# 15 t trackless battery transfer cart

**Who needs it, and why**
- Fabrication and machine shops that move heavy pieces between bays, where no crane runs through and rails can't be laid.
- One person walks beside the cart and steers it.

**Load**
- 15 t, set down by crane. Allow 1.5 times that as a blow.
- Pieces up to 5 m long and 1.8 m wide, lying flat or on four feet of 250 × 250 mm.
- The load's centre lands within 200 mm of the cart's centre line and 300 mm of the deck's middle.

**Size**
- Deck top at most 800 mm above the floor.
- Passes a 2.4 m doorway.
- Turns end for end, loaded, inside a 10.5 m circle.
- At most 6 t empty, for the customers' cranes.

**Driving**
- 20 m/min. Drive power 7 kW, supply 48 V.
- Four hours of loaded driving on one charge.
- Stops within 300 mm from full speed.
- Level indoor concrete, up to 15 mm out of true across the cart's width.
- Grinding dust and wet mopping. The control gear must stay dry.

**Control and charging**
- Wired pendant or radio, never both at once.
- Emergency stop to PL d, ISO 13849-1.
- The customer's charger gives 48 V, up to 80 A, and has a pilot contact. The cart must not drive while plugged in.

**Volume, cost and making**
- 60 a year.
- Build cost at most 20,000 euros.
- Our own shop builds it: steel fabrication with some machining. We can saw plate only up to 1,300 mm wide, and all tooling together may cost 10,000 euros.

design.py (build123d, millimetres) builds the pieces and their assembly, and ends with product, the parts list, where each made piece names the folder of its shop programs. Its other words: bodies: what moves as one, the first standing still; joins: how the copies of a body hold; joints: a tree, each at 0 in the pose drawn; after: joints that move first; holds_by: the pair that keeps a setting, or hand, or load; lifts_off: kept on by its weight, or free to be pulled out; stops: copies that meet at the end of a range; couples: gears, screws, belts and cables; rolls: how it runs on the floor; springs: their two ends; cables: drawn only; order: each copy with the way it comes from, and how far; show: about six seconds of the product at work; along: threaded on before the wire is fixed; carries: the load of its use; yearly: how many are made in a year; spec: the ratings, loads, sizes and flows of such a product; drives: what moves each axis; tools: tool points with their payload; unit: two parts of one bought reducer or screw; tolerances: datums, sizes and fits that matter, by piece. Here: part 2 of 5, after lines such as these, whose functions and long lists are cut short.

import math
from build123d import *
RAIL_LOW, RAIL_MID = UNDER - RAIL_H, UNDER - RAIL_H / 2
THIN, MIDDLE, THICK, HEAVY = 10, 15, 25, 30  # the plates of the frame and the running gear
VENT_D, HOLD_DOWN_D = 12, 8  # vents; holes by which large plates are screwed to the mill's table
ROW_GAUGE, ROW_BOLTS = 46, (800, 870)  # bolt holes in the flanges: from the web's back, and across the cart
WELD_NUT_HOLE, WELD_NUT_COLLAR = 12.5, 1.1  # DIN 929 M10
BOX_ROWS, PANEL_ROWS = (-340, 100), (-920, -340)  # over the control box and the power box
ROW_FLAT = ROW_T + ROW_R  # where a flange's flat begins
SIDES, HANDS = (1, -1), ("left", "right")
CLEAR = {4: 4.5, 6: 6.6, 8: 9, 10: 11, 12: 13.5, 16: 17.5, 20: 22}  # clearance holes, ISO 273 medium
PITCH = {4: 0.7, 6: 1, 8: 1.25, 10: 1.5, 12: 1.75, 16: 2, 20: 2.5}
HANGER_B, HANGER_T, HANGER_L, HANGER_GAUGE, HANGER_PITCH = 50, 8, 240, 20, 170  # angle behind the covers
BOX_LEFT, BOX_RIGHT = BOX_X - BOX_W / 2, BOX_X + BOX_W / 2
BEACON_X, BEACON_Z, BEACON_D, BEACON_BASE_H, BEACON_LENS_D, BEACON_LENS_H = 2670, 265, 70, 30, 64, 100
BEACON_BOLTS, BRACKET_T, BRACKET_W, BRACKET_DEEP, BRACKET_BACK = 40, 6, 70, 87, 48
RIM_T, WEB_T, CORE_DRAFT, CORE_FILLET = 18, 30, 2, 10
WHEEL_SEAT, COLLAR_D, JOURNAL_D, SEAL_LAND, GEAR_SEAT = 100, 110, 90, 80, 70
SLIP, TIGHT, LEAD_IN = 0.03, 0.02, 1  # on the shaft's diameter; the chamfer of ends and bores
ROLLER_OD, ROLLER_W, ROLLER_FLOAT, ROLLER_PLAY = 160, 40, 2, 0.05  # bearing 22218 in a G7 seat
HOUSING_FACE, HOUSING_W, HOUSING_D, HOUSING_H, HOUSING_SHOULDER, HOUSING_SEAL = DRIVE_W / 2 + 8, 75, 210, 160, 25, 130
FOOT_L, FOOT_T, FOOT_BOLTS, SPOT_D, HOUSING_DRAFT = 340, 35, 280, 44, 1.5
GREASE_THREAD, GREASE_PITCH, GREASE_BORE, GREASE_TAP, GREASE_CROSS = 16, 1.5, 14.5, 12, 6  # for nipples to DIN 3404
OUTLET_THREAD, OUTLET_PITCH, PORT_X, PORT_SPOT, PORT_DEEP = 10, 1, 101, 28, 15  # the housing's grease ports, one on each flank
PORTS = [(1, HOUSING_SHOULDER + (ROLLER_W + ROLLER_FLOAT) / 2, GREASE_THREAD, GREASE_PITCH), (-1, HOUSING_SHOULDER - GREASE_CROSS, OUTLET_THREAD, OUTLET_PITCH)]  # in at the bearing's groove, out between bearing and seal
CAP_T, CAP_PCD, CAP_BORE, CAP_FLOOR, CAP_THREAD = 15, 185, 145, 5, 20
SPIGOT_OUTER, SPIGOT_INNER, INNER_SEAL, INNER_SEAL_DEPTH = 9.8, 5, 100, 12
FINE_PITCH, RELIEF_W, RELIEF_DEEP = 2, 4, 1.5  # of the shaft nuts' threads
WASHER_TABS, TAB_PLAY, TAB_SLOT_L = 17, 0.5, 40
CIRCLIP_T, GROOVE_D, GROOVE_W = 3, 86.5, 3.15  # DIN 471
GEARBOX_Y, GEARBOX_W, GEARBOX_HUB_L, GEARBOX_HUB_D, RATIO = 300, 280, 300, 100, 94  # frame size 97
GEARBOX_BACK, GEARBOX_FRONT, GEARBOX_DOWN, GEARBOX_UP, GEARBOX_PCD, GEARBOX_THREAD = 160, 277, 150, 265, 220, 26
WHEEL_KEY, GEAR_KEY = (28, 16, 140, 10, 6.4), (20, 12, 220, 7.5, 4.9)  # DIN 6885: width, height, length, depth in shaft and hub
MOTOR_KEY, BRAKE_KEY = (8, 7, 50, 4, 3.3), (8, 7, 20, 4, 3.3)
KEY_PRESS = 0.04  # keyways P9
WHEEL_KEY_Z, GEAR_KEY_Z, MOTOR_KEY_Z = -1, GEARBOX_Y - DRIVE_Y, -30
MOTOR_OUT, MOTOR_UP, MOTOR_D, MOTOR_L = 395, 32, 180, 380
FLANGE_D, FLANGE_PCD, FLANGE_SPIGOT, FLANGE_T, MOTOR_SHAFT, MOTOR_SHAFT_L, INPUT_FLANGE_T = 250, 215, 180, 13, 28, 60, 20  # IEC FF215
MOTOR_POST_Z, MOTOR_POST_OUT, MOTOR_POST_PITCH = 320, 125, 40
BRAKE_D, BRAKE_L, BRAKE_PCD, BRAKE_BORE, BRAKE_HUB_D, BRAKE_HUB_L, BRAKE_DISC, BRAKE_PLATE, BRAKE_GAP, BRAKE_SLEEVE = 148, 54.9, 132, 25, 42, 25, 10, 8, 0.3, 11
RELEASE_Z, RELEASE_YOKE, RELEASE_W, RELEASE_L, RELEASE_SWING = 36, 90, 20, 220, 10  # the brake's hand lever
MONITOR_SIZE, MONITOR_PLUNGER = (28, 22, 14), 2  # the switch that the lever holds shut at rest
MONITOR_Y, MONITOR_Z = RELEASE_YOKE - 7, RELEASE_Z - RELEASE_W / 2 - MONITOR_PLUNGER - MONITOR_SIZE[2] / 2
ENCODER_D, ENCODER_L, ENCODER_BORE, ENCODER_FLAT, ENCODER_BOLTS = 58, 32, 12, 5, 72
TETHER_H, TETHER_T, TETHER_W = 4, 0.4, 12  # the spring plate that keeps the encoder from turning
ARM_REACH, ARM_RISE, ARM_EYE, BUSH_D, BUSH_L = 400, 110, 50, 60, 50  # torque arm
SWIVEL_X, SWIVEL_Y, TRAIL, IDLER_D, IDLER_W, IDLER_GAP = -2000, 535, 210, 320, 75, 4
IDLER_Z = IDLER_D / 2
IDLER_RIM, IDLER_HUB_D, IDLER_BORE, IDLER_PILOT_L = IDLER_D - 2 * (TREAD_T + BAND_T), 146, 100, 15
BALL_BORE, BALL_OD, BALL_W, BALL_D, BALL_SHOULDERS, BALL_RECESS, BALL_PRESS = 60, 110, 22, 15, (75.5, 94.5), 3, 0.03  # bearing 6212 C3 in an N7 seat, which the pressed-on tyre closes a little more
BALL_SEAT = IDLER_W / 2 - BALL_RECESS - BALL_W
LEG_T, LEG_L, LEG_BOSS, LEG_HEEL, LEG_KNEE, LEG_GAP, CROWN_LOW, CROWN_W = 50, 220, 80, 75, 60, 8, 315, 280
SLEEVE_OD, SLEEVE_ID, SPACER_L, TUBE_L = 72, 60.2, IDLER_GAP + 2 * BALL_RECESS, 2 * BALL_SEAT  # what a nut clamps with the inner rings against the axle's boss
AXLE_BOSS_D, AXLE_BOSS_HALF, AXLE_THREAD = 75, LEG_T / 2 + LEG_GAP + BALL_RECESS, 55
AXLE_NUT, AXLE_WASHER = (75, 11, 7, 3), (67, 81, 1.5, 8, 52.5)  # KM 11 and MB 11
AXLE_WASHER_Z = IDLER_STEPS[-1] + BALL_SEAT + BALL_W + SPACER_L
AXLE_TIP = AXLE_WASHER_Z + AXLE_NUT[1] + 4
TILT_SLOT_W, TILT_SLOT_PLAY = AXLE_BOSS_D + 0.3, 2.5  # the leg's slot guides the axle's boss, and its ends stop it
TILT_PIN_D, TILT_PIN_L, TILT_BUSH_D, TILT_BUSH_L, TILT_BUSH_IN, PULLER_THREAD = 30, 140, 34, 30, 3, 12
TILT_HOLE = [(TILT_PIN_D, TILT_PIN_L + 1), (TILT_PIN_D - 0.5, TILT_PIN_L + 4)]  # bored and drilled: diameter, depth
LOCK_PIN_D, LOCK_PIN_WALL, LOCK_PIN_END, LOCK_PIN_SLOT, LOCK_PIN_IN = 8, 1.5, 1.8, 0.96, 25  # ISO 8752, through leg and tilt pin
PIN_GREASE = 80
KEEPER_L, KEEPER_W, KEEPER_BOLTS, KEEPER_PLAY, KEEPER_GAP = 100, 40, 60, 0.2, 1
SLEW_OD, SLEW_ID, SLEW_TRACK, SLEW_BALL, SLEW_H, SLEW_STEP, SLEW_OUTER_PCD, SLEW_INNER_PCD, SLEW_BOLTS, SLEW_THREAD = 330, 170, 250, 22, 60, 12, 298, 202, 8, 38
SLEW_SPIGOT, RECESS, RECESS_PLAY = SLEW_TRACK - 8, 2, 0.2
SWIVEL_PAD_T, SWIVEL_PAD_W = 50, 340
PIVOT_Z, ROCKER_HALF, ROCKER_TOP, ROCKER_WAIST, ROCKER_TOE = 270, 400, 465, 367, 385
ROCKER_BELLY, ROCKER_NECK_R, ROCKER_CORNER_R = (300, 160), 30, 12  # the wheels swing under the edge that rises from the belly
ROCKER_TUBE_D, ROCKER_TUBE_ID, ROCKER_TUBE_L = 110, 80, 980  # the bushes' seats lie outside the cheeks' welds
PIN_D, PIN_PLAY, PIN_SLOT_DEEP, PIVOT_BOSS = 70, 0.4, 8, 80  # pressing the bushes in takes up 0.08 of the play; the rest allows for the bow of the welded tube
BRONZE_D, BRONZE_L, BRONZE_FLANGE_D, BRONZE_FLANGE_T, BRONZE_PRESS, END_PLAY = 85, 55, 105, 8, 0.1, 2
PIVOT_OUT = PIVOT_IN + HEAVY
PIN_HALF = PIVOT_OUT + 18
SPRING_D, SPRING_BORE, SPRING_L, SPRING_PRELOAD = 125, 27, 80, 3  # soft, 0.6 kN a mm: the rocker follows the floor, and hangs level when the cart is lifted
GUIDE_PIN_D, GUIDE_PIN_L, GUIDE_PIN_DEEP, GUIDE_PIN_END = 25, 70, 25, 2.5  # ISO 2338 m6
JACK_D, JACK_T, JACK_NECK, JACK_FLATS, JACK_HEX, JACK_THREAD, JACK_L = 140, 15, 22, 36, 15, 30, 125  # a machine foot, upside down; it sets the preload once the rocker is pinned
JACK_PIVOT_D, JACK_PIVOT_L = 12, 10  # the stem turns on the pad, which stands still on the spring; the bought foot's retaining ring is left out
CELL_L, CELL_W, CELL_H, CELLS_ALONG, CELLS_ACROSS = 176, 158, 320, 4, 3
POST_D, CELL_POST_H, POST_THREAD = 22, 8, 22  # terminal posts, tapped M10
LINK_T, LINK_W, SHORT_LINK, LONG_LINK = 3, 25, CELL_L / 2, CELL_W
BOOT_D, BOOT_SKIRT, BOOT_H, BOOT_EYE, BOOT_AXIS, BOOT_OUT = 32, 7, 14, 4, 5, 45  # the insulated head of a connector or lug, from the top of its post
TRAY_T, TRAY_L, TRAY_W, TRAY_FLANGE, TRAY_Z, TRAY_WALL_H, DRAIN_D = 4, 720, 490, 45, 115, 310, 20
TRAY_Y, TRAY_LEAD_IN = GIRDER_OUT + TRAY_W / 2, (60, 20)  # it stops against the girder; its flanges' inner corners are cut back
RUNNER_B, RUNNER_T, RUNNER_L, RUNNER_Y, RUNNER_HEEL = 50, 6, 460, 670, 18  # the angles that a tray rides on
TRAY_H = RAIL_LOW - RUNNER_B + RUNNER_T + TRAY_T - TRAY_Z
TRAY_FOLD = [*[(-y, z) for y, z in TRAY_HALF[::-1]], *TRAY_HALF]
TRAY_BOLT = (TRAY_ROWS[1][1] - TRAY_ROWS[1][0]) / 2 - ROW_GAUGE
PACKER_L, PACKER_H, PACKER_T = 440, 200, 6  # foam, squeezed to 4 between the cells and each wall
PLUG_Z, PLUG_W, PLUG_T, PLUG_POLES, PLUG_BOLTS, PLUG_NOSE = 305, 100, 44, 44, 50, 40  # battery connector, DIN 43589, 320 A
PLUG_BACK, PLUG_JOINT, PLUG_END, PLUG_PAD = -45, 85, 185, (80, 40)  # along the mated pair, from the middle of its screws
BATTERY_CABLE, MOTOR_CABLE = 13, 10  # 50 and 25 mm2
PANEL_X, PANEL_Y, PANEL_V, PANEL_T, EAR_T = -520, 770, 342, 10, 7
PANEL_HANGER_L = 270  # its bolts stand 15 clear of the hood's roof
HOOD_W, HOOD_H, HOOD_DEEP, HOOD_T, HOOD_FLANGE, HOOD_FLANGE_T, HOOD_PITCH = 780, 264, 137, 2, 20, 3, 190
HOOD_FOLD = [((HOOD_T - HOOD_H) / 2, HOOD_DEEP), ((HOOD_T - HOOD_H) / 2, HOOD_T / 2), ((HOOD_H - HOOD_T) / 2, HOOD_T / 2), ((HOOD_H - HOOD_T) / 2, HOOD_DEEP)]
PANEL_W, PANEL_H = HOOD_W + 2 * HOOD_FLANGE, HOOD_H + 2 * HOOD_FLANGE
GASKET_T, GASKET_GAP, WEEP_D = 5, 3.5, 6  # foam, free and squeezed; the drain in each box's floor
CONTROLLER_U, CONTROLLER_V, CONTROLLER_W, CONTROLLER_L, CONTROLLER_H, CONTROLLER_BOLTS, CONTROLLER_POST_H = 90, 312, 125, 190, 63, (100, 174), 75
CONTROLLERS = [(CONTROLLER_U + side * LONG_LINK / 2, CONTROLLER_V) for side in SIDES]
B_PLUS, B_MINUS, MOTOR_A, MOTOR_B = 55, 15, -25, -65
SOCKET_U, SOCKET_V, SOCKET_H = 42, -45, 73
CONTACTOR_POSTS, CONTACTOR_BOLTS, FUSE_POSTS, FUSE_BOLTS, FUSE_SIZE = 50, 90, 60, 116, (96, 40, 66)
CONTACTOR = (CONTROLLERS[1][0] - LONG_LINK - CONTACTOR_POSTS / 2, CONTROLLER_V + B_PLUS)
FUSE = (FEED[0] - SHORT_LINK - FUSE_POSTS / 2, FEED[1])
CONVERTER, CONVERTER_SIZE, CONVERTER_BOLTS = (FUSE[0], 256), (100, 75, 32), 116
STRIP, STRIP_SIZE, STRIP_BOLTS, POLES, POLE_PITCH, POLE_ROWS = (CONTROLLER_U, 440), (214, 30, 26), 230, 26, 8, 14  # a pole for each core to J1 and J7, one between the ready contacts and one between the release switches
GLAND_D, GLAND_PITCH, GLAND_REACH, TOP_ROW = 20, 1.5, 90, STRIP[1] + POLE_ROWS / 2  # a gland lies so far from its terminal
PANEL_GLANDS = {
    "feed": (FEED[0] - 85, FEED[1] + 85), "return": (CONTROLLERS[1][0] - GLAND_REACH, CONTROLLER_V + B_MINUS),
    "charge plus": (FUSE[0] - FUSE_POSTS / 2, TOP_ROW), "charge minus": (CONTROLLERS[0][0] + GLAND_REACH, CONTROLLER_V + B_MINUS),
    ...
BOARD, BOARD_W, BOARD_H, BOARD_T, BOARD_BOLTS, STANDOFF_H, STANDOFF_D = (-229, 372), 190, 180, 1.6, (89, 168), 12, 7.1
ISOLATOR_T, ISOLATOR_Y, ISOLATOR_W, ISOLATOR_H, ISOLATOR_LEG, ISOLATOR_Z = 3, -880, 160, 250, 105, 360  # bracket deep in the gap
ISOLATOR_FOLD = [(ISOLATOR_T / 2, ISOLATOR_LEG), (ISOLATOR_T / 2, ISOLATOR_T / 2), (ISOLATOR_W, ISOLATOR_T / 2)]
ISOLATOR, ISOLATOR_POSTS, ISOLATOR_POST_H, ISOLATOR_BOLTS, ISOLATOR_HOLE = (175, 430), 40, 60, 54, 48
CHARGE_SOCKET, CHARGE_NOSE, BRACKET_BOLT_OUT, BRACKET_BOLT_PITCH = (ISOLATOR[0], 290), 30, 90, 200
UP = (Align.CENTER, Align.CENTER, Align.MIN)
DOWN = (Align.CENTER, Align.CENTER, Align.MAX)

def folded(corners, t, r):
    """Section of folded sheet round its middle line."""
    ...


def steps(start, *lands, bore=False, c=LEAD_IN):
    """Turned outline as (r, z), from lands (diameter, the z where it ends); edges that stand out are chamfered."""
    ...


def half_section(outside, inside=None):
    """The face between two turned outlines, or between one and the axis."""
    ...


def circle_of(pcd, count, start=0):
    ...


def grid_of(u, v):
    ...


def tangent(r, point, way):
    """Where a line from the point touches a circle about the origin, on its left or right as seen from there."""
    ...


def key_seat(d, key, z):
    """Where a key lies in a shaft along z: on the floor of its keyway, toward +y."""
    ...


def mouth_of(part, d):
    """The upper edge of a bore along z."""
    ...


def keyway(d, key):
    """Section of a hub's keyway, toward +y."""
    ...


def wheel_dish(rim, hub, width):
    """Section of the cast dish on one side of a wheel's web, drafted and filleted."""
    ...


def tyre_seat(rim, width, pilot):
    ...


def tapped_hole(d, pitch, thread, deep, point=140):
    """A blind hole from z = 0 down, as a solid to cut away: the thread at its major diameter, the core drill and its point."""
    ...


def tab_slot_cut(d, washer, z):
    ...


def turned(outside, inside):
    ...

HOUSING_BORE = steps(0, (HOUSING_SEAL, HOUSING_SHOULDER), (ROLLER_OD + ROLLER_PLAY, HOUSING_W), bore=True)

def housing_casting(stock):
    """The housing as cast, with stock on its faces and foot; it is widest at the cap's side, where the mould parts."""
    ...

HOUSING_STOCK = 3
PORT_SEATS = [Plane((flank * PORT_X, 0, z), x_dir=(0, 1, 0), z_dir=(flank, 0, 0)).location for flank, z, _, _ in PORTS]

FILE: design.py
def make_bearing_housing():
    with BuildPart() as housing:
        add(housing_casting(HOUSING_STOCK))
        with Locations((0, HOUSING_H, 0)):
            Box(FOOT_L, HOUSING_H + HOUSING_D, HOUSING_W, align=(Align.CENTER, Align.MAX, Align.MIN), mode=Mode.INTERSECT)
        revolve(half_section(HOUSING_BORE), Axis.Z, mode=Mode.SUBTRACT)
        with Locations(*[(x, y, HOUSING_W) for x, y in circle_of(CAP_PCD, 4, 45)]):
            add(tapped_hole(10, PITCH[10], CAP_THREAD, CAP_THREAD + 6), mode=Mode.SUBTRACT)
        with Locations(*[Plane((u, HOUSING_H - FOOT_T, HOUSING_W / 2), z_dir=(0, 1, 0)) for u, _ in grid_of(FOOT_BOLTS, 0)]):
            Cylinder(CLEAR[20] / 2, FOOT_T, align=UP, mode=Mode.SUBTRACT)
            Cylinder(SPOT_D / 2, CORE_FILLET, align=DOWN, mode=Mode.SUBTRACT)
        for seat, (_, _, d, pitch) in zip(PORT_SEATS, PORTS):
            with Locations(seat):
                Cylinder(PORT_SPOT / 2, CORE_FILLET, align=UP, mode=Mode.SUBTRACT)
                add(tapped_hole(d, pitch, GREASE_TAP, PORT_DEEP), mode=Mode.SUBTRACT)
                Cylinder(GREASE_CROSS / 2, PORT_X, align=DOWN, mode=Mode.SUBTRACT)
    return housing.part


OUTER_CAP = steps(-SPIGOT_OUTER, (ROLLER_OD - 0.1, 0), (HOUSING_D, CAP_T)), [(CAP_BORE / 2, -SPIGOT_OUTER), (CAP_BORE / 2, CAP_T - CAP_FLOOR), (0, CAP_T - CAP_FLOOR), (0, CAP_T)]
INNER_CAP = steps(-SPIGOT_INNER, (ROLLER_OD - 0.1, 0), (HOUSING_D, CAP_T)), steps(-SPIGOT_INNER, (CAP_BORE, CAP_T - INNER_SEAL_DEPTH), (INNER_SEAL, CAP_T), bore=True)


def bearing_cap(outside, inside):
    with BuildPart() as cap:
        revolve(half_section(outside, inside), Axis.Z)
        with Locations(*circle_of(CAP_PCD, 4, 45)):
            Hole(CLEAR[10] / 2)
    return cap.part


def make_outer_cap():
    return bearing_cap(*OUTER_CAP)


def make_inner_cap():
    return bearing_cap(*INNER_CAP)


ARM_BOLTS = circle_of(GEARBOX_PCD, 8, 22.5)


def make_torque_arm():
    boss, reach, heading = GEARBOX_PCD / 2 + 25, math.hypot(ARM_REACH, ARM_RISE), math.atan2(ARM_RISE, -ARM_REACH)
    spread = math.acos((boss - ARM_EYE) / reach)
    touch = [[(x + r * math.cos(heading + way * spread), y + r * math.sin(heading + way * spread)) for x, y, r in ((0, 0, boss), (-ARM_REACH, ARM_RISE, ARM_EYE))] for way in (-1, 1)]
    with BuildPart() as arm:
        with BuildSketch():
            Circle(boss)
            with Locations((-ARM_REACH, ARM_RISE)):
                Circle(ARM_EYE)
            Polygon(*touch[0], *touch[1][::-1], align=None)
        extrude(amount=MIDDLE)
        Hole(GEARBOX_HUB_D / 2 + 7.5)
        with Locations(*ARM_BOLTS):
            Hole(CLEAR[16] / 2)
        with Locations((-ARM_REACH, ARM_RISE)):
            Hole(BUSH_D / 2)
        chamfer(mouth_of(arm, BUSH_D), LEAD_IN)
    return arm.part


def make_roller_bearing_outer_ring():
    with BuildPart() as ring:
        Cylinder(ROLLER_OD / 2, ROLLER_W, align=UP)
        fillet(ring.edges().filter_by(GeomType.CIRCLE), 2)
        with Locations((0, 0, ROLLER_W / 2)):
            Sphere(73, mode=Mode.SUBTRACT)
            Torus(ROLLER_OD / 2 + 3, 5, mode=Mode.SUBTRACT)  # W33: a groove and three holes lead the grease between the rows
            with PolarLocations(ROLLER_OD / 2, 3, 60):
                Cylinder(2, 20, rotation=(0, 90, 0), mode=Mode.SUBTRACT)
    return ring.part


def make_roller_bearing_inner_ring():
    with BuildPart() as ring:
        Cylinder(54, ROLLER_W, align=UP)
        Hole(JOURNAL_D / 2)
        fillet(ring.edges().filter_by(GeomType.CIRCLE).filter_by(lambda e: e.radius < 50), 2)
        with BuildPart():  # the two rows of rollers, drawn as rings
            with Locations((0, 0, ROLLER_W / 2)):
                Sphere(72.95)
                Cylinder(73, ROLLER_W - 6, mode=Mode.INTERSECT)
                Cylinder(73, 3, mode=Mode.SUBTRACT)
            Hole(53)
    return ring.part


def shaft_seal(d, od, w):
    """DIN 3760 A: the air side lies on z = 0."""
    r, h = d / 2, (od - d) / 2
    ring = [(0.93, 0), (1, 0.1), (1, 0.9), (0.93, 1), (0.76, 1), (0.72, 0.95), (0.72, 0.28)]
    lip = [(0.3, 0.28), (0.25, 0.42), (0.3, 0.56), (0.3, 0.76), (0.36, 0.8), (0.36, 0.88), (0.3, 0.95), (0.23, 0.95), (0, 0.72), (0.205, 0.28), (0.22, 0)]
    with BuildPart() as seal:
        with BuildSketch(Plane.XZ):
            Polygon(*[(r + a * h, b * w) for a, b in ring], *[(r + a * w, b * w) for a, b in lip], align=None)
        revolve(axis=Axis.Z)
    return seal.part


def shaft_nut(d, size):
    """DIN 981, with four slots for a hook spanner and the washer's tab."""
    od, t, slot_w, slot_deep = size
    with BuildPart() as nut:
        revolve(half_section([(od / 2 - 5, 0), (od / 2, 3), (od / 2, t)], [(d / 2, 0), (d / 2, t)]), Axis.Z)
        with PolarLocations(od / 2, 4):
            Box(2 * slot_deep, slot_w, t, align=UP, mode=Mode.SUBTRACT)
    return nut.part


def tab_washer(d, size, nut):
    """DIN 5406: its inner tab lies in the shaft's slot, and one outer tab is bent into a slot of the nut."""
    ring_d, tabs_d, t, inner_w, to_tab = size
    root, tab_w, outward = nut[0] / 2 - nut[3], nut[2] - TAB_PLAY, (Align.MIN, Align.CENTER)
    with BuildPart() as washer:
        with BuildSketch():
            Circle(ring_d / 2)
            with PolarLocations(0, WASHER_TABS - 1, 360 / WASHER_TABS, 360 - 360 / WASHER_TABS):
                Rectangle(tabs_d / 2, tab_w, align=outward)  # the spare tabs, drawn flat
            Rectangle(root + t, tab_w, align=outward)
            Circle(d / 2 + 0.1, mode=Mode.SUBTRACT)
            with Locations((0, to_tab - d / 2)):
                Rectangle(inner_w, d - to_tab + 1, align=(Align.CENTER, Align.MIN))
        extrude(amount=t)
        with Locations((root, 0, 0)):
            Box(t, tab_w, t + tabs_d / 2 - root, align=(*outward, Align.MIN))
    return washer.part


def make_circlip():
    inner, width, gap = GROOVE_D / 2, 8.2, 10
    with BuildPart() as ring:
        with BuildSketch():
            with Locations((0, 0.2 * width)):
                Circle(inner + 0.8 * width)
            with Locations((-gap + 2, -inner - 4), (gap - 2, -inner - 4)):
                Circle(4.5)
                Circle(1.75, mode=Mode.SUBTRACT)  # for the pliers
            Circle(inner, mode=Mode.SUBTRACT)
            Rectangle(gap, 2 * inner, align=(Align.CENTER, Align.MAX), mode=Mode.SUBTRACT)
        extrude(amount=CIRCLIP_T)
    return ring.part


def parallel_key(key):
    with BuildPart() as bar:
        with BuildSketch():
            SlotOverall(key[2], key[0])
        extrude(amount=key[1])
        chamfer(bar.faces().sort_by(Axis.Z)[0].edges(), 0.3)
    return bar.part


def make_gearbox_case():
    size, middle = (GEARBOX_BACK + GEARBOX_FRONT, GEARBOX_DOWN + GEARBOX_UP), ((GEARBOX_FRONT - GEARBOX_BACK) / 2, (GEARBOX_UP - GEARBOX_DOWN) / 2)
    flange = Plane((MOTOR_OUT, MOTOR_UP, 0), x_dir=(0, 0, -1), z_dir=(1, 0, 0))
    with BuildPart() as case:
        with BuildSketch():
            with Locations(middle):
                RectangleRounded(*size, 45)
        extrude(amount=GEARBOX_W / 2, both=True)
        fillet(case.edges().filter_by(Plane.XY), 4)
        with Locations(flange):
            Cylinder(FLANGE_D / 2, INPUT_FLANGE_T, align=DOWN)
            Cylinder(80, MOTOR_OUT - GEARBOX_FRONT + 5, align=DOWN)
            Hole(FLANGE_SPIGOT / 2, 5)
            Hole(25.05, MOTOR_OUT - GEARBOX_FRONT + 15)
            with Locations((0, 0, -40)):
                Cylinder(40.05, 18.1, mode=Mode.SUBTRACT)  # the input's bearing
            with Locations(*circle_of(FLANGE_PCD, 4, 45)):
                Hole(12 / 2, INPUT_FLANGE_T)
        with BuildSketch():
            with Locations(middle):
                RectangleRounded(size[0] - 24, size[1] - 24, 33)
        extrude(amount=GEARBOX_W / 2 - 25, both=True, mode=Mode.SUBTRACT)
        Hole(GEARBOX_HUB_D / 2 + 0.05)
        with Locations(*[Plane((0, 0, s * GEARBOX_W / 2), z_dir=(0, 0, s)) for s in SIDES]):
            with Locations(*ARM_BOLTS):
                Hole(16 / 2, GEARBOX_THREAD)
    return case.part


def make_gearbox_output():
    with BuildPart() as sleeve:
        Cylinder(GEARBOX_HUB_D / 2, GEARBOX_HUB_L)
        with Locations((0, 0, 25)):
            Cylinder(GEARBOX_DOWN - 25, GEARBOX_W / 2 - 50.2, align=UP)  # the last wheel, without its teeth
        with Locations((0, 0, 25.2 - GEARBOX_W / 2)):
            Cylinder(70, 20, align=UP)  # its far bearing
        Hole(GEAR_SEAT / 2)
        chamfer(sleeve.edges().filter_by(GeomType.CIRCLE).filter_by(lambda edge: edge.radius < GEAR_SEAT / 2 + 1), LEAD_IN)
        extrude(keyway(GEAR_SEAT, GEAR_KEY), amount=GEARBOX_HUB_L, both=True, mode=Mode.SUBTRACT)
    return sleeve.part


def make_gearbox_input():
    wall = GEARBOX_FRONT - MOTOR_OUT - 12.2
    with BuildPart() as shaft:
        revolve(half_section([(18, 60 - MOTOR_OUT), (24, 100 - MOTOR_OUT), (24, 130 - MOTOR_OUT), (15, 130 - MOTOR_OUT), (15, wall - 18), (35, wall - 18), (35, wall), (25, wall), (25, -6)]), Axis.Z)
        with Locations((0, 0, -40)):
            Cylinder(40, 18)
        Hole(MOTOR_SHAFT / 2, MOTOR_SHAFT_L + 2)
        extrude(keyway(MOTOR_SHAFT, MOTOR_KEY), amount=-MOTOR_SHAFT_L - 2, mode=Mode.SUBTRACT)
    return shaft.part


MOTOR_POSTS = [Plane((u, -MOTOR_POST_OUT, MOTOR_POST_Z), x_dir=(0, 0, -1), z_dir=(0, -1, 0)) for u, _ in grid_of(MOTOR_POST_PITCH, 0)]


def make_motor_stator():
    with BuildPart() as case:
        Cylinder(MOTOR_D / 2, MOTOR_L, align=UP)
        fillet(case.edges().group_by(Axis.Z)[-1], 6)
        Cylinder(FLANGE_D / 2, FLANGE_T, align=UP)
        Cylinder(FLANGE_SPIGOT / 2 - 0.02, 4, align=DOWN)
        with Locations((0, -MOTOR_POST_OUT + 10, MOTOR_POST_Z)):
            Box(80, 40, 40, align=(Align.CENTER, Align.MIN, Align.CENTER))  # terminal block
        with Locations(*MOTOR_POSTS):
            Cylinder(POST_D / 2, 12, align=DOWN)
            Hole(10 / 2, POST_THREAD)
        inside = [(MOTOR_SHAFT / 2 + 0.05, -4), (MOTOR_SHAFT / 2 + 0.05, 25), (78, 25), (78, 70), (50.6, 70), (50.6, 230), (78, 230), (78, MOTOR_L - 25), (BRAKE_BORE / 2 + 0.05, MOTOR_L - 25), (BRAKE_BORE / 2 + 0.05, MOTOR_L)]
        revolve(half_section(inside), Axis.Z, mode=Mode.SUBTRACT)
        with Locations(*[(x, y, FLANGE_T) for x, y in circle_of(FLANGE_PCD, 4, 45)]):
            Hole(14.5 / 2, FLANGE_T)
        with Locations(*[(x, y, MOTOR_L) for x, y in circle_of(BRAKE_PCD, 3, 90)]):
            Hole(6 / 2, 18)
    return case.part


BRAKE_KEY_Z = MOTOR_L + BRAKE_HUB_L / 2


def make_motor_armature():
    lands = [(MOTOR_SHAFT, 25.2), (36, 70), (100, 230), (36, 270), (70, 330), (36, MOTOR_L - 25.2), (BRAKE_BORE, MOTOR_L + BRAKE_HUB_L + 3), (ENCODER_BORE, MOTOR_L + BRAKE_L + TETHER_H + ENCODER_L - 6)]
    with BuildPart() as armature:
        revolve(half_section(steps(-MOTOR_SHAFT_L, *lands)), Axis.Z)
        for d, key, z in ((MOTOR_SHAFT, MOTOR_KEY, MOTOR_KEY_Z), (BRAKE_BORE, BRAKE_KEY, BRAKE_KEY_Z)):
            with BuildSketch(key_seat(d, key, z)):
                SlotOverall(key[2], key[0] - KEY_PRESS)
            extrude(amount=key[1], mode=Mode.SUBTRACT)
        with Locations((0, ENCODER_FLAT, MOTOR_L + BRAKE_L - 2)):
            Box(ENCODER_BORE, ENCODER_BORE, TETHER_H + ENCODER_L, align=(Align.CENTER, Align.MIN, Align.MIN), mode=Mode.SUBTRACT)  # drives the encoder
    return armature.part


def make_brake_body():
    low = BRAKE_DISC + BRAKE_PLATE + BRAKE_GAP
    with BuildPart() as body:
        with Locations((0, 0, low)):
            Cylinder(BRAKE_D / 2, BRAKE_L - low, align=UP)
        chamfer(body.edges().group_by(Axis.Z)[-1], 1.5)
        with Locations(*circle_of(BRAKE_PCD, 3, 90)):
            Cylinder(BRAKE_SLEEVE / 2, low + 1, align=UP)
            Hole(6.4 / 2)
        Hole(BRAKE_HUB_D / 2 + 0.5)
        with Locations(*[(u, 0, BRAKE_L) for u, _ in grid_of(ENCODER_BOLTS, 0)]):
            Hole(4 / 2, 10)
        with Locations(*[Plane((s * BRAKE_D / 2, 0, RELEASE_Z), z_dir=(s, 0, 0)) for s in SIDES]):
            Hole(8.1 / 2, 9)  # for the hand lever's pins
    return body.part


def make_brake_lever():
    """A yoke on two pins, with a rod and a knob; pulled away from the motor it frees the disc, and latches there."""
    inside = BRAKE_D + 0.4
    with BuildPart() as lever:
        with BuildSketch(Plane.XY.offset(RELEASE_Z)):
            Polygon((-inside / 2 - 4, -10), (-inside / 2, -10), (-inside / 2, RELEASE_YOKE - 4), (inside / 2, RELEASE_YOKE - 4), (inside / 2, -10), (inside / 2 + 4, -10),
                    (inside / 2 + 4, RELEASE_YOKE), (-inside / 2 - 4, RELEASE_YOKE), align=None)
        extrude(amount=RELEASE_W / 2, both=True)
        with Locations(*[Plane((s * inside / 2, 0, RELEASE_Z), z_dir=(s, 0, 0)) for s in SIDES]):
            Cylinder(8 / 2, 8, align=DOWN)
        with Locations(Plane((0, RELEASE_YOKE, RELEASE_Z), z_dir=(0, 1, 0))):
            Cylinder(10 / 2, RELEASE_L - RELEASE_YOKE, align=UP)
        with Locations((0, RELEASE_L, RELEASE_Z)):
            Sphere(25 / 2)
    return lever.part


def make_release_switch():
    """On the brake's side, under the yoke; it opens as soon as the lever is pulled."""
    with BuildPart() as switch:
        with Locations((0, MONITOR_Y, MONITOR_Z)):
            Box(*MONITOR_SIZE)
        Cylinder(BRAKE_D / 2, BRAKE_L, align=UP, mode=Mode.SUBTRACT)
        with Locations((0, RELEASE_YOKE - 2, MONITOR_Z + MONITOR_SIZE[2] / 2)):
            Cylinder(2, MONITOR_PLUNGER, align=UP)
    return switch.part


def make_brake_plate():
    with BuildPart() as plate:
        with Locations((0, 0, BRAKE_DISC)):
            Cylinder(BRAKE_D / 2 - 0.5, BRAKE_PLATE, align=UP)
        Cylinder(BRAKE_HUB_D / 2 + 0.5, BRAKE_L, align=UP, mode=Mode.SUBTRACT)
        with Locations(*circle_of(BRAKE_PCD, 3, 90)):
            Cylinder(BRAKE_SLEEVE / 2 + 0.2, BRAKE_L, align=UP, mode=Mode.SUBTRACT)  # it slides on the sleeves
    return plate.part


def make_brake_rotor():
    with BuildPart() as rotor:
        Cylinder((BRAKE_PCD - BRAKE_SLEEVE) / 2 - 1, BRAKE_DISC, align=UP)
        Cylinder(BRAKE_HUB_D / 2, BRAKE_HUB_L, align=UP)
        Hole(BRAKE_BORE / 2)
        extrude(keyway(BRAKE_BORE, BRAKE_KEY), amount=BRAKE_HUB_L, mode=Mode.SUBTRACT)
    return rotor.part


def make_encoder_tether():
    """A ring on the encoder's face, and two cranked arms to the brake."""
    ring_r, foot, tip, high = ENCODER_D / 2 - 3, ENCODER_BOLTS / 2 - 5, ENCODER_BOLTS / 2 + 5, TETHER_H - TETHER_T
    with BuildPart() as tether:
        with BuildSketch(Plane.XZ):
            Polygon((0, high), (ring_r, high), (foot - 1, 0), (tip, 0), (tip, TETHER_T), (foot - 0.8, TETHER_T), (ring_r + 0.2, TETHER_H), (0, TETHER_H), align=None)
            mirror(about=Plane.YZ)
        extrude(amount=TETHER_W / 2, both=True)
        with Locations((0, 0, high)):
            Cylinder(ring_r - 1, TETHER_T, align=UP)
        Hole(15)
        with Locations(*grid_of(ENCODER_BOLTS, 0)):
            Hole(CLEAR[4] / 2)
    return tether.part


def make_encoder_body():
    with BuildPart() as body:
        Cylinder(ENCODER_D / 2, ENCODER_L, align=UP)
        fillet(body.edges().group_by(Axis.Z)[-1], 3)
        revolve(half_section([(10.1, 0), (10.1, 12), (24, 12), (24, 16), (10.1, 16), (10.1, ENCODER_L - 4)]), Axis.Z, mode=Mode.SUBTRACT)
    return body.part


def make_encoder_hub():
    with BuildPart() as hub:
        Cylinder(10, ENCODER_L - 6, align=UP)
        with Locations((0, 0, 14)):
            Cylinder(23, 1)  # code disc
        Hole(ENCODER_BORE / 2)
        with Locations((0, ENCODER_FLAT, 0)):
            Box(8, 2, ENCODER_L - 6, align=(Align.CENTER, Align.MIN, Align.MIN))
    return hub.part


def make_torque_bush():
    end, sleeve = BUSH_L / 2, BUSH_L / 2 - 6
    return turned([(18, -end), (18, -sleeve - 2), (BUSH_D / 2, -sleeve), (BUSH_D / 2, sleeve), (18, sleeve + 2), (18, end)], [(10.1, -end), (10.1, end)])


# ================================================================ rocker and swivels
def make_rocker_cheek():
    inner, outer = SWIVEL_Y - SWIVEL_PAD_W / 2 - 5, SWIVEL_Y + SWIVEL_PAD_W / 2 + 10
    half = [ROCKER_BELLY, (outer, ROCKER_TOE), (outer, ROCKER_TOP), (inner, ROCKER_TOP), (inner, ROCKER_WAIST)]
    with BuildPart() as cheek:
        with BuildSketch() as outline:
            Polygon(*half, *[(-u, v) for u, v in half[::-1]], align=None)
            fillet([v for v in outline.vertices() if v.Y > ROCKER_WAIST], ROCKER_CORNER_R)
            fillet([v for v in outline.vertices() if v.Y <= ROCKER_WAIST], ROCKER_NECK_R)
            with Locations((0, PIVOT_Z)):
                Circle(ROCKER_TUBE_D / 2 + 0.1, mode=Mode.SUBTRACT)
        extrude(amount=THICK)
    return cheek.part


ROCKER_TUBE = [(ROCKER_TUBE_D / 2, -ROCKER_TUBE_L / 2), (ROCKER_TUBE_D / 2, ROCKER_TUBE_L / 2)], steps(-ROCKER_TUBE_L / 2, (BRONZE_D, BRONZE_L + 5 - ROCKER_TUBE_L / 2), (ROCKER_TUBE_ID, ROCKER_TUBE_L / 2 - BRONZE_L - 5), (BRONZE_D, ROCKER_TUBE_L / 2), bore=True)
ROCKER_BUSH = steps(-BRONZE_L, (BRONZE_D + BRONZE_PRESS, 0), (BRONZE_FLANGE_D, BRONZE_FLANGE_T)), steps(-BRONZE_L, (PIN_D, BRONZE_FLANGE_T), bore=True)


def make_rocker_tube():
    return turned(*ROCKER_TUBE)


def make_rocker_bush():
    return turned(*ROCKER_BUSH)


ROCKER_PIN = steps(-PIN_HALF, (PIN_D - PIN_PLAY, PIN_HALF), c=0.4)


def make_rocker_pin():
    with BuildPart() as pin:
        revolve(half_section(ROCKER_PIN), Axis.Z)
        with Locations((0, PIN_D / 2 - PIN_SLOT_DEEP, PIVOT_OUT - KEEPER_PLAY)):
            Box(PIN_D, PIN_D, THIN + 2 * KEEPER_PLAY, align=(Align.CENTER, Align.MIN, Align.MIN), mode=Mode.SUBTRACT)  # for the keeper
        for s in SIDES:  # grease ways, out into the middle of each bush
            with Locations(Plane((0, 0, s * PIN_HALF), z_dir=(0, 0, s))):
                add(tapped_hole(GREASE_THREAD, GREASE_PITCH, GREASE_TAP, PIN_GREASE + 10, point=118), mode=Mode.SUBTRACT)
            with Locations(Plane((0, 0, s * (PIN_HALF - PIN_GREASE)), z_dir=(0, 1, 0))):
                Cylinder(GREASE_CROSS / 2, PIN_D, align=UP, mode=Mode.SUBTRACT)
    return pin.part


def make_keeper():
    with BuildPart() as plate:
        with BuildSketch():
            RectangleRounded(KEEPER_L, KEEPER_W, 5)
            with Locations(*grid_of(KEEPER_BOLTS, 0)):
                Circle(CLEAR[12] / 2, mode=Mode.SUBTRACT)
        extrude(amount=THIN)
    return plate.part


PAD_HOLD_DOWNS = grid_of(420, 260)
GUIDE_PIN_HOLE = [(GUIDE_PIN_D - TIGHT, GUIDE_PIN_DEEP - 1), (GUIDE_PIN_D - 0.5, GUIDE_PIN_DEEP), (HOLD_DOWN_D, SWIVEL_PAD_T)]  # reamed, drilled, and a way for the air and a punch


def make_swivel_pad():
    with BuildPart() as pad:
        Box(2 * ROCKER_HALF, SWIVEL_PAD_W, SWIVEL_PAD_T, align=UP)
        with Locations((0, 0, SWIVEL_PAD_T)):
            Hole((SLEW_OD + RECESS_PLAY) / 2, RECESS)
        revolve(half_section(steps(0, *GUIDE_PIN_HOLE, c=0)), Axis.Z, mode=Mode.SUBTRACT)
        with Locations(*circle_of(SLEW_OUTER_PCD, SLEW_BOLTS, 22.5)):
            Hole(CLEAR[16] / 2)
        with Locations(*PAD_HOLD_DOWNS):
            Hole(HOLD_DOWN_D / 2)
    return pad.part


def make_spring_guide_pin():
    return turned(steps(0, (GUIDE_PIN_D, GUIDE_PIN_L), c=GUIDE_PIN_END), None)


def make_rocker_spring():
    """At its free length."""
    return ring(SPRING_BORE, SPRING_D, 0, SPRING_L)


def make_jack_pad():
    with BuildPart() as pad:
        revolve(half_section([(JACK_D / 2, 0), (JACK_D / 2, JACK_T), (JACK_FLATS, JACK_NECK)]), Axis.Z)
        with Locations((0, 0, JACK_NECK)):
            Cylinder(JACK_PIVOT_D / 2, JACK_PIVOT_L, align=UP)
    return pad.part


def make_preload_jack():
    with BuildPart() as jack:
        revolve(half_section(steps(JACK_NECK, (JACK_THREAD, JACK_L))), Axis.Z)
        with Locations((0, 0, JACK_NECK)):
            add(hexagon(JACK_FLATS, JACK_HEX))
            Cylinder(JACK_PIVOT_D / 2, JACK_PIVOT_L, align=UP, mode=Mode.SUBTRACT)
    return jack.part


def make_slewing_outer_ring():
    with BuildPart() as ring:
        revolve(half_section(steps(SLEW_STEP, (SLEW_OD, SLEW_H)), [(SLEW_TRACK / 2 + 2, SLEW_STEP), (SLEW_TRACK / 2 + 2, SLEW_H)]), Axis.Z)
        with Locations((0, 0, SLEW_H / 2)):
            Torus(SLEW_TRACK / 2, SLEW_BALL / 2 + 0.05, mode=Mode.SUBTRACT)
        with Locations(*[(x, y, SLEW_H) for x, y in circle_of(SLEW_OUTER_PCD, SLEW_BOLTS, 22.5)]):
            Hole(16 / 2, SLEW_THREAD)
    return ring.part


def make_slewing_inner_ring():
    with BuildPart() as ring:
        revolve(half_section(steps(0, (SLEW_SPIGOT, SLEW_H - SLEW_STEP)), [(SLEW_ID / 2, 0), (SLEW_ID / 2, SLEW_H - SLEW_STEP)]), Axis.Z)
        with Locations((0, 0, SLEW_H / 2)):
            Torus(SLEW_TRACK / 2, SLEW_BALL / 2)  # the row of balls, drawn as a ring
        with Locations(*circle_of(SLEW_INNER_PCD, SLEW_BOLTS, 22.5)):
            Hole(CLEAR[16] / 2)
    return ring.part


CROWN_HOLE = 100


def make_fork_crown():
    with BuildPart() as crown:
        with BuildSketch():
            RectangleRounded(CROWN_W, CROWN_W, 30)
        extrude(amount=HEAVY)
        with Locations((0, 0, HEAVY)):
            CounterBoreHole(CROWN_HOLE / 2, (SLEW_SPIGOT + RECESS_PLAY) / 2, RECESS)
        with Locations(*circle_of(SLEW_INNER_PCD, SLEW_BOLTS, 22.5)):
            Hole(16 / 2)
    return crown.part


def make_fork_leg():
    """About the axle; the swivel's axis lies TRAIL ahead of it, and the tilt pin goes in at the heel."""
    top, back, front = CROWN_LOW - IDLER_Z, TRAIL - LEG_L / 2, TRAIL + LEG_L / 2
    knee = (front, top - LEG_KNEE)
    with BuildPart() as leg:
        with BuildSketch():
            Circle(LEG_BOSS)
            Polygon(tangent(LEG_BOSS, (back, top), 1), tangent(LEG_BOSS, knee, -1), knee, (front, top), (back, top), align=None)
            split(bisect_by=Plane.YZ.offset(-LEG_HEEL))
            SlotCenterToCenter(TILT_SLOT_PLAY, TILT_SLOT_W, rotation=90, mode=Mode.SUBTRACT)
        extrude(amount=LEG_T)
        with Locations(Plane((-LEG_HEEL, 0, LEG_T / 2), z_dir=(-1, 0, 0))):
            for d, deep in TILT_HOLE:
                Hole(d / 2, deep)
        with Locations((LOCK_PIN_IN - LEG_HEEL, 0)):
            Hole(LOCK_PIN_D / 2)
    return leg.part


TILT_PIN = steps(-TILT_PIN_L, (TILT_PIN_D - SLIP, 0))
TILT_PIN_CROSS = LOCK_PIN_D + 0.5  # the lock pin grips in the leg only


def make_tilt_pin():
    with BuildPart() as pin:
        revolve(half_section(TILT_PIN), Axis.Z)
        add(tapped_hole(10, PITCH[10], PULLER_THREAD, PULLER_THREAD + 4), mode=Mode.SUBTRACT)  # for a puller
        with Locations(Plane((0, 0, -LOCK_PIN_IN), z_dir=(0, 1, 0))):
            Hole(TILT_PIN_CROSS / 2)
    return pin.part


def make_tilt_bush():
    return turned(steps(0, (TILT_BUSH_D, TILT_BUSH_L), c=0.5), steps(0, (TILT_PIN_D, TILT_BUSH_L), bore=True, c=0.3))


def make_lock_pin():
    with BuildPart() as pin:
        Cylinder(LOCK_PIN_D / 2, LEG_T, align=DOWN)
        chamfer(pin.edges().filter_by(GeomType.CIRCLE), LOCK_PIN_END, LOCK_PIN_WALL / 2)
        Hole(LOCK_PIN_D / 2 - LOCK_PIN_WALL)
        Box(LOCK_PIN_SLOT, LOCK_PIN_D, LEG_T, align=(Align.CENTER, Align.MAX, Align.MAX), mode=Mode.SUBTRACT)
    return pin.part


IDLER_CORE = tyre_seat(IDLER_RIM, IDLER_W, IDLER_PILOT_L), steps(-IDLER_W / 2, (BALL_OD - BALL_PRESS, -BALL_SEAT), (IDLER_BORE, BALL_SEAT), (BALL_OD - BALL_PRESS, IDLER_W / 2), bore=True)


def make_idler_wheel_core():
    with BuildPart() as core:
        revolve(half_section(*IDLER_CORE), Axis.Z)
        with BuildPart(mode=Mode.SUBTRACT):
            revolve(wheel_dish(IDLER_RIM, IDLER_HUB_D, IDLER_W), Axis.Z)
            mirror(about=Plane.XY)
    return core.part


AXLE_SHOULDER = AXLE_WASHER_Z - RELIEF_W
AXLE_LANDS = [(AXLE_THREAD, -AXLE_SHOULDER), (BALL_BORE - SLIP, -AXLE_BOSS_HALF), (AXLE_BOSS_D, AXLE_BOSS_HALF), (BALL_BORE - SLIP, AXLE_SHOULDER), (AXLE_THREAD, AXLE_TIP)]
AXLE_RELIEFS = [(AXLE_THREAD - 2 * RELIEF_DEEP, z, RELIEF_W) for z in (-AXLE_WASHER_Z, AXLE_SHOULDER)]

def make_idler_axle():
    with BuildPart() as axle:
        revolve(half_section(steps(-AXLE_TIP, *AXLE_LANDS)), Axis.Z)
        for d, z, w in AXLE_RELIEFS:
            revolve(half_section([(BALL_BORE / 2, z), (BALL_BORE / 2, z + w)], [(d / 2, z), (d / 2, z + w)]), Axis.Z, mode=Mode.SUBTRACT)
        with Locations(Rot(0, 0, 0), Rot(0, 180, 0)):
            add(tab_slot_cut(AXLE_THREAD, AXLE_WASHER, AXLE_WASHER_Z), mode=Mode.SUBTRACT)
        with Locations(Plane.XZ):
            Hole(TILT_BUSH_D / 2)
    return axle.part


IDLER_SPACER, DISTANCE_TUBE = [(steps(0, (SLEEVE_OD, length), c=0.5), steps(0, (SLEEVE_ID, length), bore=True, c=0.5)) for length in (SPACER_L, TUBE_L)]


def make_idler_spacer():
    return turned(*IDLER_SPACER)


def make_distance_tube():
    return turned(*DISTANCE_TUBE)


def make_ball_bearing_outer_ring():
    with BuildPart() as race:
        revolve(half_section(steps(0, (BALL_OD, BALL_W), c=1.5), steps(0, (BALL_SHOULDERS[1], BALL_W), c=0)), Axis.Z)
        with Locations((0, 0, BALL_W / 2)):
            Torus((BALL_BORE + BALL_OD) / 4, BALL_D / 2 + 0.02, mode=Mode.SUBTRACT)
        for z in (0.5, BALL_W - 2):
            add(ring(BALL_SHOULDERS[0] + 0.1, BALL_SHOULDERS[1] + 1, z, z + 1.5))  # the two seals
    return race.part


def make_ball_bearing_inner_ring():
    with BuildPart() as race:
        revolve(half_section(steps(0, (BALL_SHOULDERS[0], BALL_W), c=0), steps(0, (BALL_BORE, BALL_W), bore=True, c=1.5)), Axis.Z)
        with Locations((0, 0, BALL_W / 2)):
            Torus((BALL_BORE + BALL_OD) / 4, BALL_D / 2)  # the row of balls, drawn as a ring
    return race.part


def make_grease_relief():
    with BuildPart() as valve:
        add(hexagon(11, 6))
        revolve(shank(OUTLET_THREAD, 7), Axis.Z)
        Hole(1.5)  # its sprung poppet is left out
    return valve.part


def make_grease_nipple():
    """DIN 3404, button head."""
    with BuildPart() as nipple:
        with BuildSketch():
            RegularPolygon(22 / 2, 6, major_radius=False)
        extrude(amount=5)
        revolve(half_section([(GREASE_THREAD / 2, -8), (GREASE_THREAD / 2, 1), (6, 1), (6, 9), (11, 10), (11, 12), (7, 13)]), Axis.Z)
        Hole(1.5)
    return nipple.part


# ================================================================ battery
RUNNER_HOLES = [(u, ROW_GAUGE - RUNNER_HEEL) for u, _ in grid_of(2 * (ROW_BOLTS[0] - RUNNER_Y), 0)]


def make_tray_runner():
    """Its flat leg is mitred at both ends, to lead the tray in."""
    half = RUNNER_L / 2
    with BuildPart() as angle:
        with BuildSketch():
            Polygon((-half, 0), (half, 0), (half - RUNNER_B, RUNNER_B), (RUNNER_B - half, RUNNER_B), align=None)
        extrude(amount=RUNNER_B)
        with Locations((0, RUNNER_T, RUNNER_T)):
            Box(RUNNER_L, RUNNER_B, RUNNER_B, align=(Align.CENTER, Align.MIN, Align.MIN), mode=Mode.SUBTRACT)
        with Locations(*RUNNER_HOLES):
            Hole(CLEAR[12] / 2)  # a size over, for the scatter of the welded frame
    return angle.part


def make_tray_body():
    end, tip = TRAY_W / 2, TRAY_L / 2 + TRAY_FLANGE
    with BuildPart() as tray:
        with BuildSketch(Plane.YZ):
            add(folded(TRAY_FOLD, TRAY_T, TRAY_T))
        extrude(amount=TRAY_W / 2, both=True)
        with BuildSketch(Plane.XY.offset(TRAY_H)):
            Polygon((end - TRAY_LEAD_IN[0], tip), (end, tip - TRAY_LEAD_IN[1]), (end, tip), align=None)
            mirror(about=Plane.XZ)
        extrude(amount=TRAY_T, dir=(0, 0, -1), mode=Mode.SUBTRACT)
        with Locations(*[(TRAY_Y - ROW_BOLTS[0], s * TRAY_BOLT, TRAY_H) for s in SIDES]):
            Hole(WELD_NUT_HOLE / 2, TRAY_T)
        with Locations(*grid_of(CELL_W, 2 * CELL_L)):
            Hole(DRAIN_D / 2)
    return tray.part


def make_tray_wall():
    with BuildPart() as wall:
        with BuildSketch() as outline:
            Rectangle(TRAY_L - 2 * TRAY_T, TRAY_WALL_H, align=(Align.CENTER, Align.MIN))
            fillet(outline.vertices().group_by(Axis.Y)[0], TRAY_T)
        extrude(amount=TRAY_T)
    return wall.part


def make_cell_packer():
    with BuildPart() as sheet:
        Box(PACKER_L, PACKER_H, PACKER_T, align=UP)
    return sheet.part


def make_socket_pad():
    with BuildPart() as pad:
        with BuildSketch():
            RectangleRounded(*PLUG_PAD, 5)
        extrude(amount=THIN)
        with Locations(*grid_of(PLUG_BOLTS, 0)):
            Hole(6 / 2)
    return pad.part


def plug_half(start, end):
    """Half of a battery connector, along x; its two cables enter at the start."""
    way = math.copysign(1, start - end)
    with BuildPart() as half:
        with BuildSketch(Plane.YZ.offset(start)):
            with Locations((0, PLUG_T / 2)):
                RectangleRounded(PLUG_W, PLUG_T, 6)
        extrude(amount=end - start)
        with Locations(*[Plane((start, v, PLUG_T / 2), z_dir=(way, 0, 0)) for _, v in grid_of(0, PLUG_POLES)]):
            Hole(BATTERY_CABLE / 2 + 0.1, 12)
    return half.part


def plug_nose():
    """Section of the plug's shroud; one corner is cut off, as its key."""
    with BuildSketch(Plane.YZ.offset(PLUG_JOINT)) as section:
        with Locations((0, PLUG_T / 2)):
            Rectangle(PLUG_W - 12, PLUG_T - 12)
        chamfer(section.vertices().group_by(Axis.Y)[-1].sort_by(Axis.X)[0], 10)
    return section.sketch


def make_battery_socket():
    with BuildPart() as socket:
        add(plug_half(PLUG_BACK, PLUG_JOINT))
        extrude(plug_nose(), amount=-PLUG_NOSE, mode=Mode.SUBTRACT)
        with Locations(*grid_of(PLUG_BOLTS, 0)):
            Hole(CLEAR[6] / 2)
    return socket.part


def make_battery_plug():
    with BuildPart() as plug:
        add(plug_half(PLUG_END, PLUG_JOINT))
        extrude(plug_nose(), amount=-PLUG_NOSE)
    return plug.part


def make_boot():
    """An insulated eye, with a skirt round the post and a cup round the screw's head; z = 0 is the post's top."""
    inside = [(POST_D / 2 + 0.2, -BOOT_SKIRT), (POST_D / 2 + 0.2, 0), (5.25, 0), (5.25, BOOT_EYE), (12.1, BOOT_EYE), (12.1, BOOT_H)]
    return turned([(BOOT_D / 2, -BOOT_SKIRT), (BOOT_D / 2, BOOT_H)], inside)


def cell_connector(pitch):
    with BuildPart() as connector:
        with Locations(*grid_of(pitch, 0)):
            add(make_boot())
        with Locations(Plane((0, 0, BOOT_AXIS), z_dir=(1, 0, 0))):
            Cylinder(7, pitch - BOOT_D + 5)
    return connector.part


def make_battery_fuse():
    with BuildPart() as fuse:
        add(cell_connector(SHORT_LINK))
        with Locations((0, 0, BOOT_AXIS)):
            Box(SHORT_LINK - BOOT_D - 6, BOOT_D - 4, 20)
    return fuse.part


def pole_lug(d):
    """For a cable of this diameter, which leaves along +x."""
    with BuildPart() as lug:
        add(make_boot())
        with Locations(Plane((BOOT_OUT, 0, BOOT_AXIS), z_dir=(1, 0, 0))):
            Cylinder(d / 2 + 2, BOOT_OUT - BOOT_D / 2 + 3, align=DOWN)
            Hole(d / 2 + 0.1, 20)
    return lug.part


def link(pitch):
    with BuildPart() as bar:
        with BuildSketch():
            SlotCenterToCenter(pitch, LINK_W)
            with Locations(*grid_of(pitch, 0)):
                SlotOverall(CLEAR[10] + 2, CLEAR[10], mode=Mode.SUBTRACT)
        extrude(amount=LINK_T)
    return bar.part


def make_short_link():
    return link(SHORT_LINK)


def make_long_link():
    return link(LONG_LINK)


def make_cell():
    with BuildPart() as cell:
        with BuildSketch():
            RectangleRounded(CELL_L, CELL_W, 8)
        extrude(amount=CELL_H)
        fillet(cell.edges().filter_by(Plane.XY), 3)
        with Locations((0, CELL_W / 4, CELL_H)):
            Cylinder(15, 6, align=UP)  # valve
        with Locations(*[(u, 0, CELL_H + CELL_POST_H) for u, _ in grid_of(CELL_L / 2, 0)]):
            Cylinder(POST_D / 2, CELL_POST_H, align=DOWN)
            Hole(10 / 2, POST_THREAD)
    return cell.part


def cable_lug(size):
    """The palm lies on z = 0 round the bolt; the cable leaves along +x."""
    b, t, length, d, bore, barrel = size
    end = length - b / 2
    with BuildPart() as lug:
        with BuildSketch():
            Circle(b / 2)
            Rectangle(end - barrel + 2, b, align=(Align.MIN, Align.CENTER))
            Circle(10.5 / 2, mode=Mode.SUBTRACT)
        extrude(amount=t)
        with Locations(Plane((end, 0, d / 2), z_dir=(1, 0, 0))):
            Cylinder(d / 2 - 0.1, barrel, align=DOWN)
            Hole(bore / 2, barrel - 3)
    return lug.part


# ================================================================ power box and switchgear
PANEL_SCREWS = [(u + a, v + b) for (u, v), bolts in [*[(c, CONTROLLER_BOLTS) for c in CONTROLLERS], (CONTACTOR, (0, CONTACTOR_BOLTS)), (FUSE, (FUSE_BOLTS, 0)), (CONVERTER, (CONVERTER_BOLTS, 0)), (STRIP, (STRIP_BOLTS, 0))]
                for a, b in grid_of(*bolts)]
PANEL_BOLTS = [(PANEL_X - x - ROW_FLAT - HANGER_GAUGE, RAIL_LOW - PANEL_HANGER_L / 2 + v) for x in PANEL_ROWS for _, v in grid_of(0, HANGER_PITCH)]
HOOD_HOLES = [*[(k * HOOD_PITCH, v) for k in range(-2, 3) for _, v in grid_of(0, HOOD_H + HOOD_FLANGE)], *grid_of(HOOD_W + HOOD_FLANGE, 0)]
HOOD_SCREWS = [(u, PANEL_V + v) for u, v in HOOD_HOLES]


def make_power_panel():
    """The box's back wall, and the controllers' heat sink."""
    with BuildPart() as panel:
        with BuildSketch():
            with Locations((0, PANEL_V)):
                RectangleRounded(PANEL_W, PANEL_H, 10)
        extrude(amount=PANEL_T)
        with Locations(*PANEL_BOLTS):
            Hole(CLEAR[10] / 2)  # a size over, for the scatter of the welded frame
        with Locations(*PANEL_SCREWS, *HOOD_SCREWS):
            Hole(6 / 2)
        with Locations(*PANEL_GLANDS.values()):
            Hole(GLAND_D / 2)
    return panel.part


def make_hood_shell():
    """Front, floor and roof; it lies on its front."""
    with BuildPart() as shell:
        with BuildSketch(Plane.YZ):
            add(folded(HOOD_FOLD, HOOD_T, HOOD_T))
        extrude(amount=HOOD_W / 2 - HOOD_T, both=True)
        with Locations(Plane((0, -HOOD_H / 2, 20), z_dir=(0, -1, 0))):
            Hole(WEEP_D / 2, HOOD_T)
    return shell.part


def make_hood_end():
    with BuildPart() as end:
        with BuildSketch() as outline:
            Rectangle(HOOD_DEEP, HOOD_H, align=(Align.MAX, Align.CENTER))
            fillet(outline.vertices().group_by(Axis.X)[-1], 2 * HOOD_T)
        extrude(amount=HOOD_T)
    return end.part


def hood_ring(t):
    with BuildPart() as flat:
        with BuildSketch():
            RectangleRounded(PANEL_W, PANEL_H, 10)
            Rectangle(HOOD_W, HOOD_H, mode=Mode.SUBTRACT)
            with Locations(*HOOD_HOLES):
                Circle(CLEAR[6] / 2, mode=Mode.SUBTRACT)
        extrude(amount=t)
    return flat.part


def make_hood_flange():
    """Set back from the hood's rim, which stops on the panel when the gasket is squeezed."""
    return hood_ring(HOOD_FLANGE_T)


def make_hood_gasket():
    return hood_ring(GASKET_T)


def make_controller():
    with BuildPart() as case:
        Box(CONTROLLER_W, CONTROLLER_L - 30, CONTROLLER_H, align=UP)
        fillet(case.edges().filter_by(Axis.Z) + case.edges().group_by(Axis.Z)[-1], 5)
        with BuildSketch():
            RectangleRounded(CONTROLLER_W, CONTROLLER_L, 6)
            with Locations(*grid_of(*CONTROLLER_BOLTS)):
                Circle(CLEAR[6] / 2, mode=Mode.SUBTRACT)
        extrude(amount=EAR_T)
        with Locations(*[(0, v, CONTROLLER_POST_H) for v in (B_PLUS, B_MINUS, MOTOR_A, MOTOR_B)]):
            Cylinder(POST_D / 2, 14, align=DOWN)
            Hole(10 / 2, POST_THREAD)
        with Locations(*[(s * SOCKET_U, SOCKET_V, SOCKET_H) for s in SIDES]):
            Box(22, 14, 12, align=DOWN)  # keyed sockets: commands, encoder
            Box(18, 10, 6, align=DOWN, mode=Mode.SUBTRACT)
    return case.part


def eared_case(size, bolts):
    """A case between two ears for M6 screws."""
    with BuildPart() as case:
        Box(*size, align=UP)
        fillet(case.edges().filter_by(Axis.Z), 4)
        with BuildSketch():
            SlotCenterToCenter(bolts, 18)
            with Locations(*grid_of(bolts, 0)):
                Circle(CLEAR[6] / 2, mode=Mode.SUBTRACT)
        extrude(amount=EAR_T)
    return case.part


def make_contactor():
    with BuildPart() as contactor:
        add(eared_case((70, 100, 66), CONTACTOR_BOLTS))
        with Locations(*[(0, v, CONTROLLER_POST_H + LINK_T) for _, v in grid_of(0, CONTACTOR_POSTS)]):
            Cylinder(POST_D / 2, 14, align=DOWN)
            Hole(10 / 2, POST_THREAD)
    return contactor.part


def make_fuse_block():
    with BuildPart() as block:
        add(eared_case(FUSE_SIZE, FUSE_BOLTS))
        with Locations((0, 0, FUSE_SIZE[2])):
            Box(FUSE_POSTS, 20, 10, align=UP)  # the charging fuse
        with Locations(*[(u, 0, CONTROLLER_POST_H + LINK_T) for u, _ in grid_of(FUSE_POSTS, 0)]):
            Cylinder(POST_D / 2, 14, align=DOWN)
            Hole(10 / 2, POST_THREAD)
    return block.part


def make_converter():
    with BuildPart() as converter:
        add(eared_case(CONVERTER_SIZE, CONVERTER_BOLTS))
        with Locations((0, 0, CONVERTER_SIZE[2])):
            with GridLocations(9, 0, 9, 1):
                Box(5, CONVERTER_SIZE[1], 8, align=DOWN, mode=Mode.SUBTRACT)  # cooling ribs
    return converter.part


def make_terminal_strip():
    with BuildPart() as strip:
        add(eared_case(STRIP_SIZE, STRIP_BOLTS))
        with Locations((0, 0, STRIP_SIZE[2])):
            with GridLocations(POLE_PITCH, POLE_ROWS, POLES, 2):
                Hole(3, 5)
    return strip.part


def pole_at(pole):
    return POLE_PITCH * (pole - (POLES - 1) / 2)


def make_isolator_bracket():
    with BuildPart() as bracket:
        with BuildSketch(Plane.YZ):
            add(folded(ISOLATOR_FOLD, ISOLATOR_T, ISOLATOR_T))
        extrude(amount=ISOLATOR_H / 2, both=True)
        with Locations(*[(z - ISOLATOR_Z, x - BOX_RIGHT) for x, z in (ISOLATOR, CHARGE_SOCKET)]):
            Hole(ISOLATOR_HOLE / 2)
            with Locations(*grid_of(ISOLATOR_BOLTS, ISOLATOR_BOLTS)):
                Hole(CLEAR[6] / 2)
        with Locations(*[Plane((u, ISOLATOR_T, BRACKET_BOLT_OUT), z_dir=(0, 1, 0)) for u, _ in grid_of(BRACKET_BOLT_PITCH, 0)]):
            Hole(CLEAR[6] / 2, ISOLATOR_T)
    return bracket.part


def rear_mounted(deep, nose):
    """A square body behind the bracket, tapped M6, with a round nose through it."""
    with BuildPart() as body:
        Box(ISOLATOR_BOLTS + 16, ISOLATOR_BOLTS + 16, deep, align=UP)
        fillet(body.edges().filter_by(Axis.Z), 6)
        Cylinder(ISOLATOR_HOLE / 2 - 1, nose, align=DOWN)
        with Locations(*grid_of(ISOLATOR_BOLTS, ISOLATOR_BOLTS)):
            Cylinder(6 / 2, 16, align=UP, mode=Mode.SUBTRACT)
    return body.part


def make_isolator():
    with BuildPart() as switch:
        add(rear_mounted(ISOLATOR_POST_H - 10, 18))
        Box(12, 42, 40, align=DOWN)  # handle
        with Locations(*[(0, v, ISOLATOR_POST_H) for _, v in grid_of(0, ISOLATOR_POSTS)]):
            Cylinder(POST_D / 2, 12, align=DOWN)
            Hole(10 / 2, POST_THREAD)
    return switch.part


def make_charging_socket():
    with BuildPart() as socket:
        add(rear_mounted(40, CHARGE_NOSE))
        with Locations(*[(x, y, -CHARGE_NOSE) for x, y in circle_of(24, 3, 90)]):
            Cylinder(5, 22, align=UP, mode=Mode.SUBTRACT)
    return socket.part


def make_socket_cap():
    """Its bore is 3 % under the socket's nose; without its tether."""
    r = 0.97 * (ISOLATOR_HOLE / 2 - 1)
    return turned([(r + 3, -15), (r + 3, 2), (r + 2, 3)], [(r, -15), (r, 0), (0, 0), (0, 3)])


def make_beacon_base():
    with BuildPart() as base:
        Cylinder(BEACON_D / 2, BEACON_BASE_H, align=UP)
        chamfer(base.edges().group_by(Axis.Z)[-1], 2)
        with Locations(*grid_of(0, BEACON_BOLTS)):
            Cylinder(6 / 2, 16, align=UP, mode=Mode.SUBTRACT)
    return base.part


def make_beacon_lens():
    with BuildPart() as lens:
        with Locations((0, 0, BEACON_BASE_H)):
            Cylinder(BEACON_LENS_D / 2, BEACON_LENS_H, align=UP)
        fillet(lens.edges().group_by(Axis.Z)[-1], 14)
        offset(amount=-2.5, openings=lens.faces().sort_by(Axis.Z)[0])
    return lens.part


# ================================================================ control box
BOARD_HOLES = [(k * BOARD_BOLTS[0], v) for k in (-1, 0, 1) for _, v in grid_of(0, BOARD_BOLTS[1])]
BOX_BOLTS = [(x + way * ROW_GAUGE, -y) for x, way in zip(BOX_ROWS, (1, -1)) for y in ROW_BOLTS]
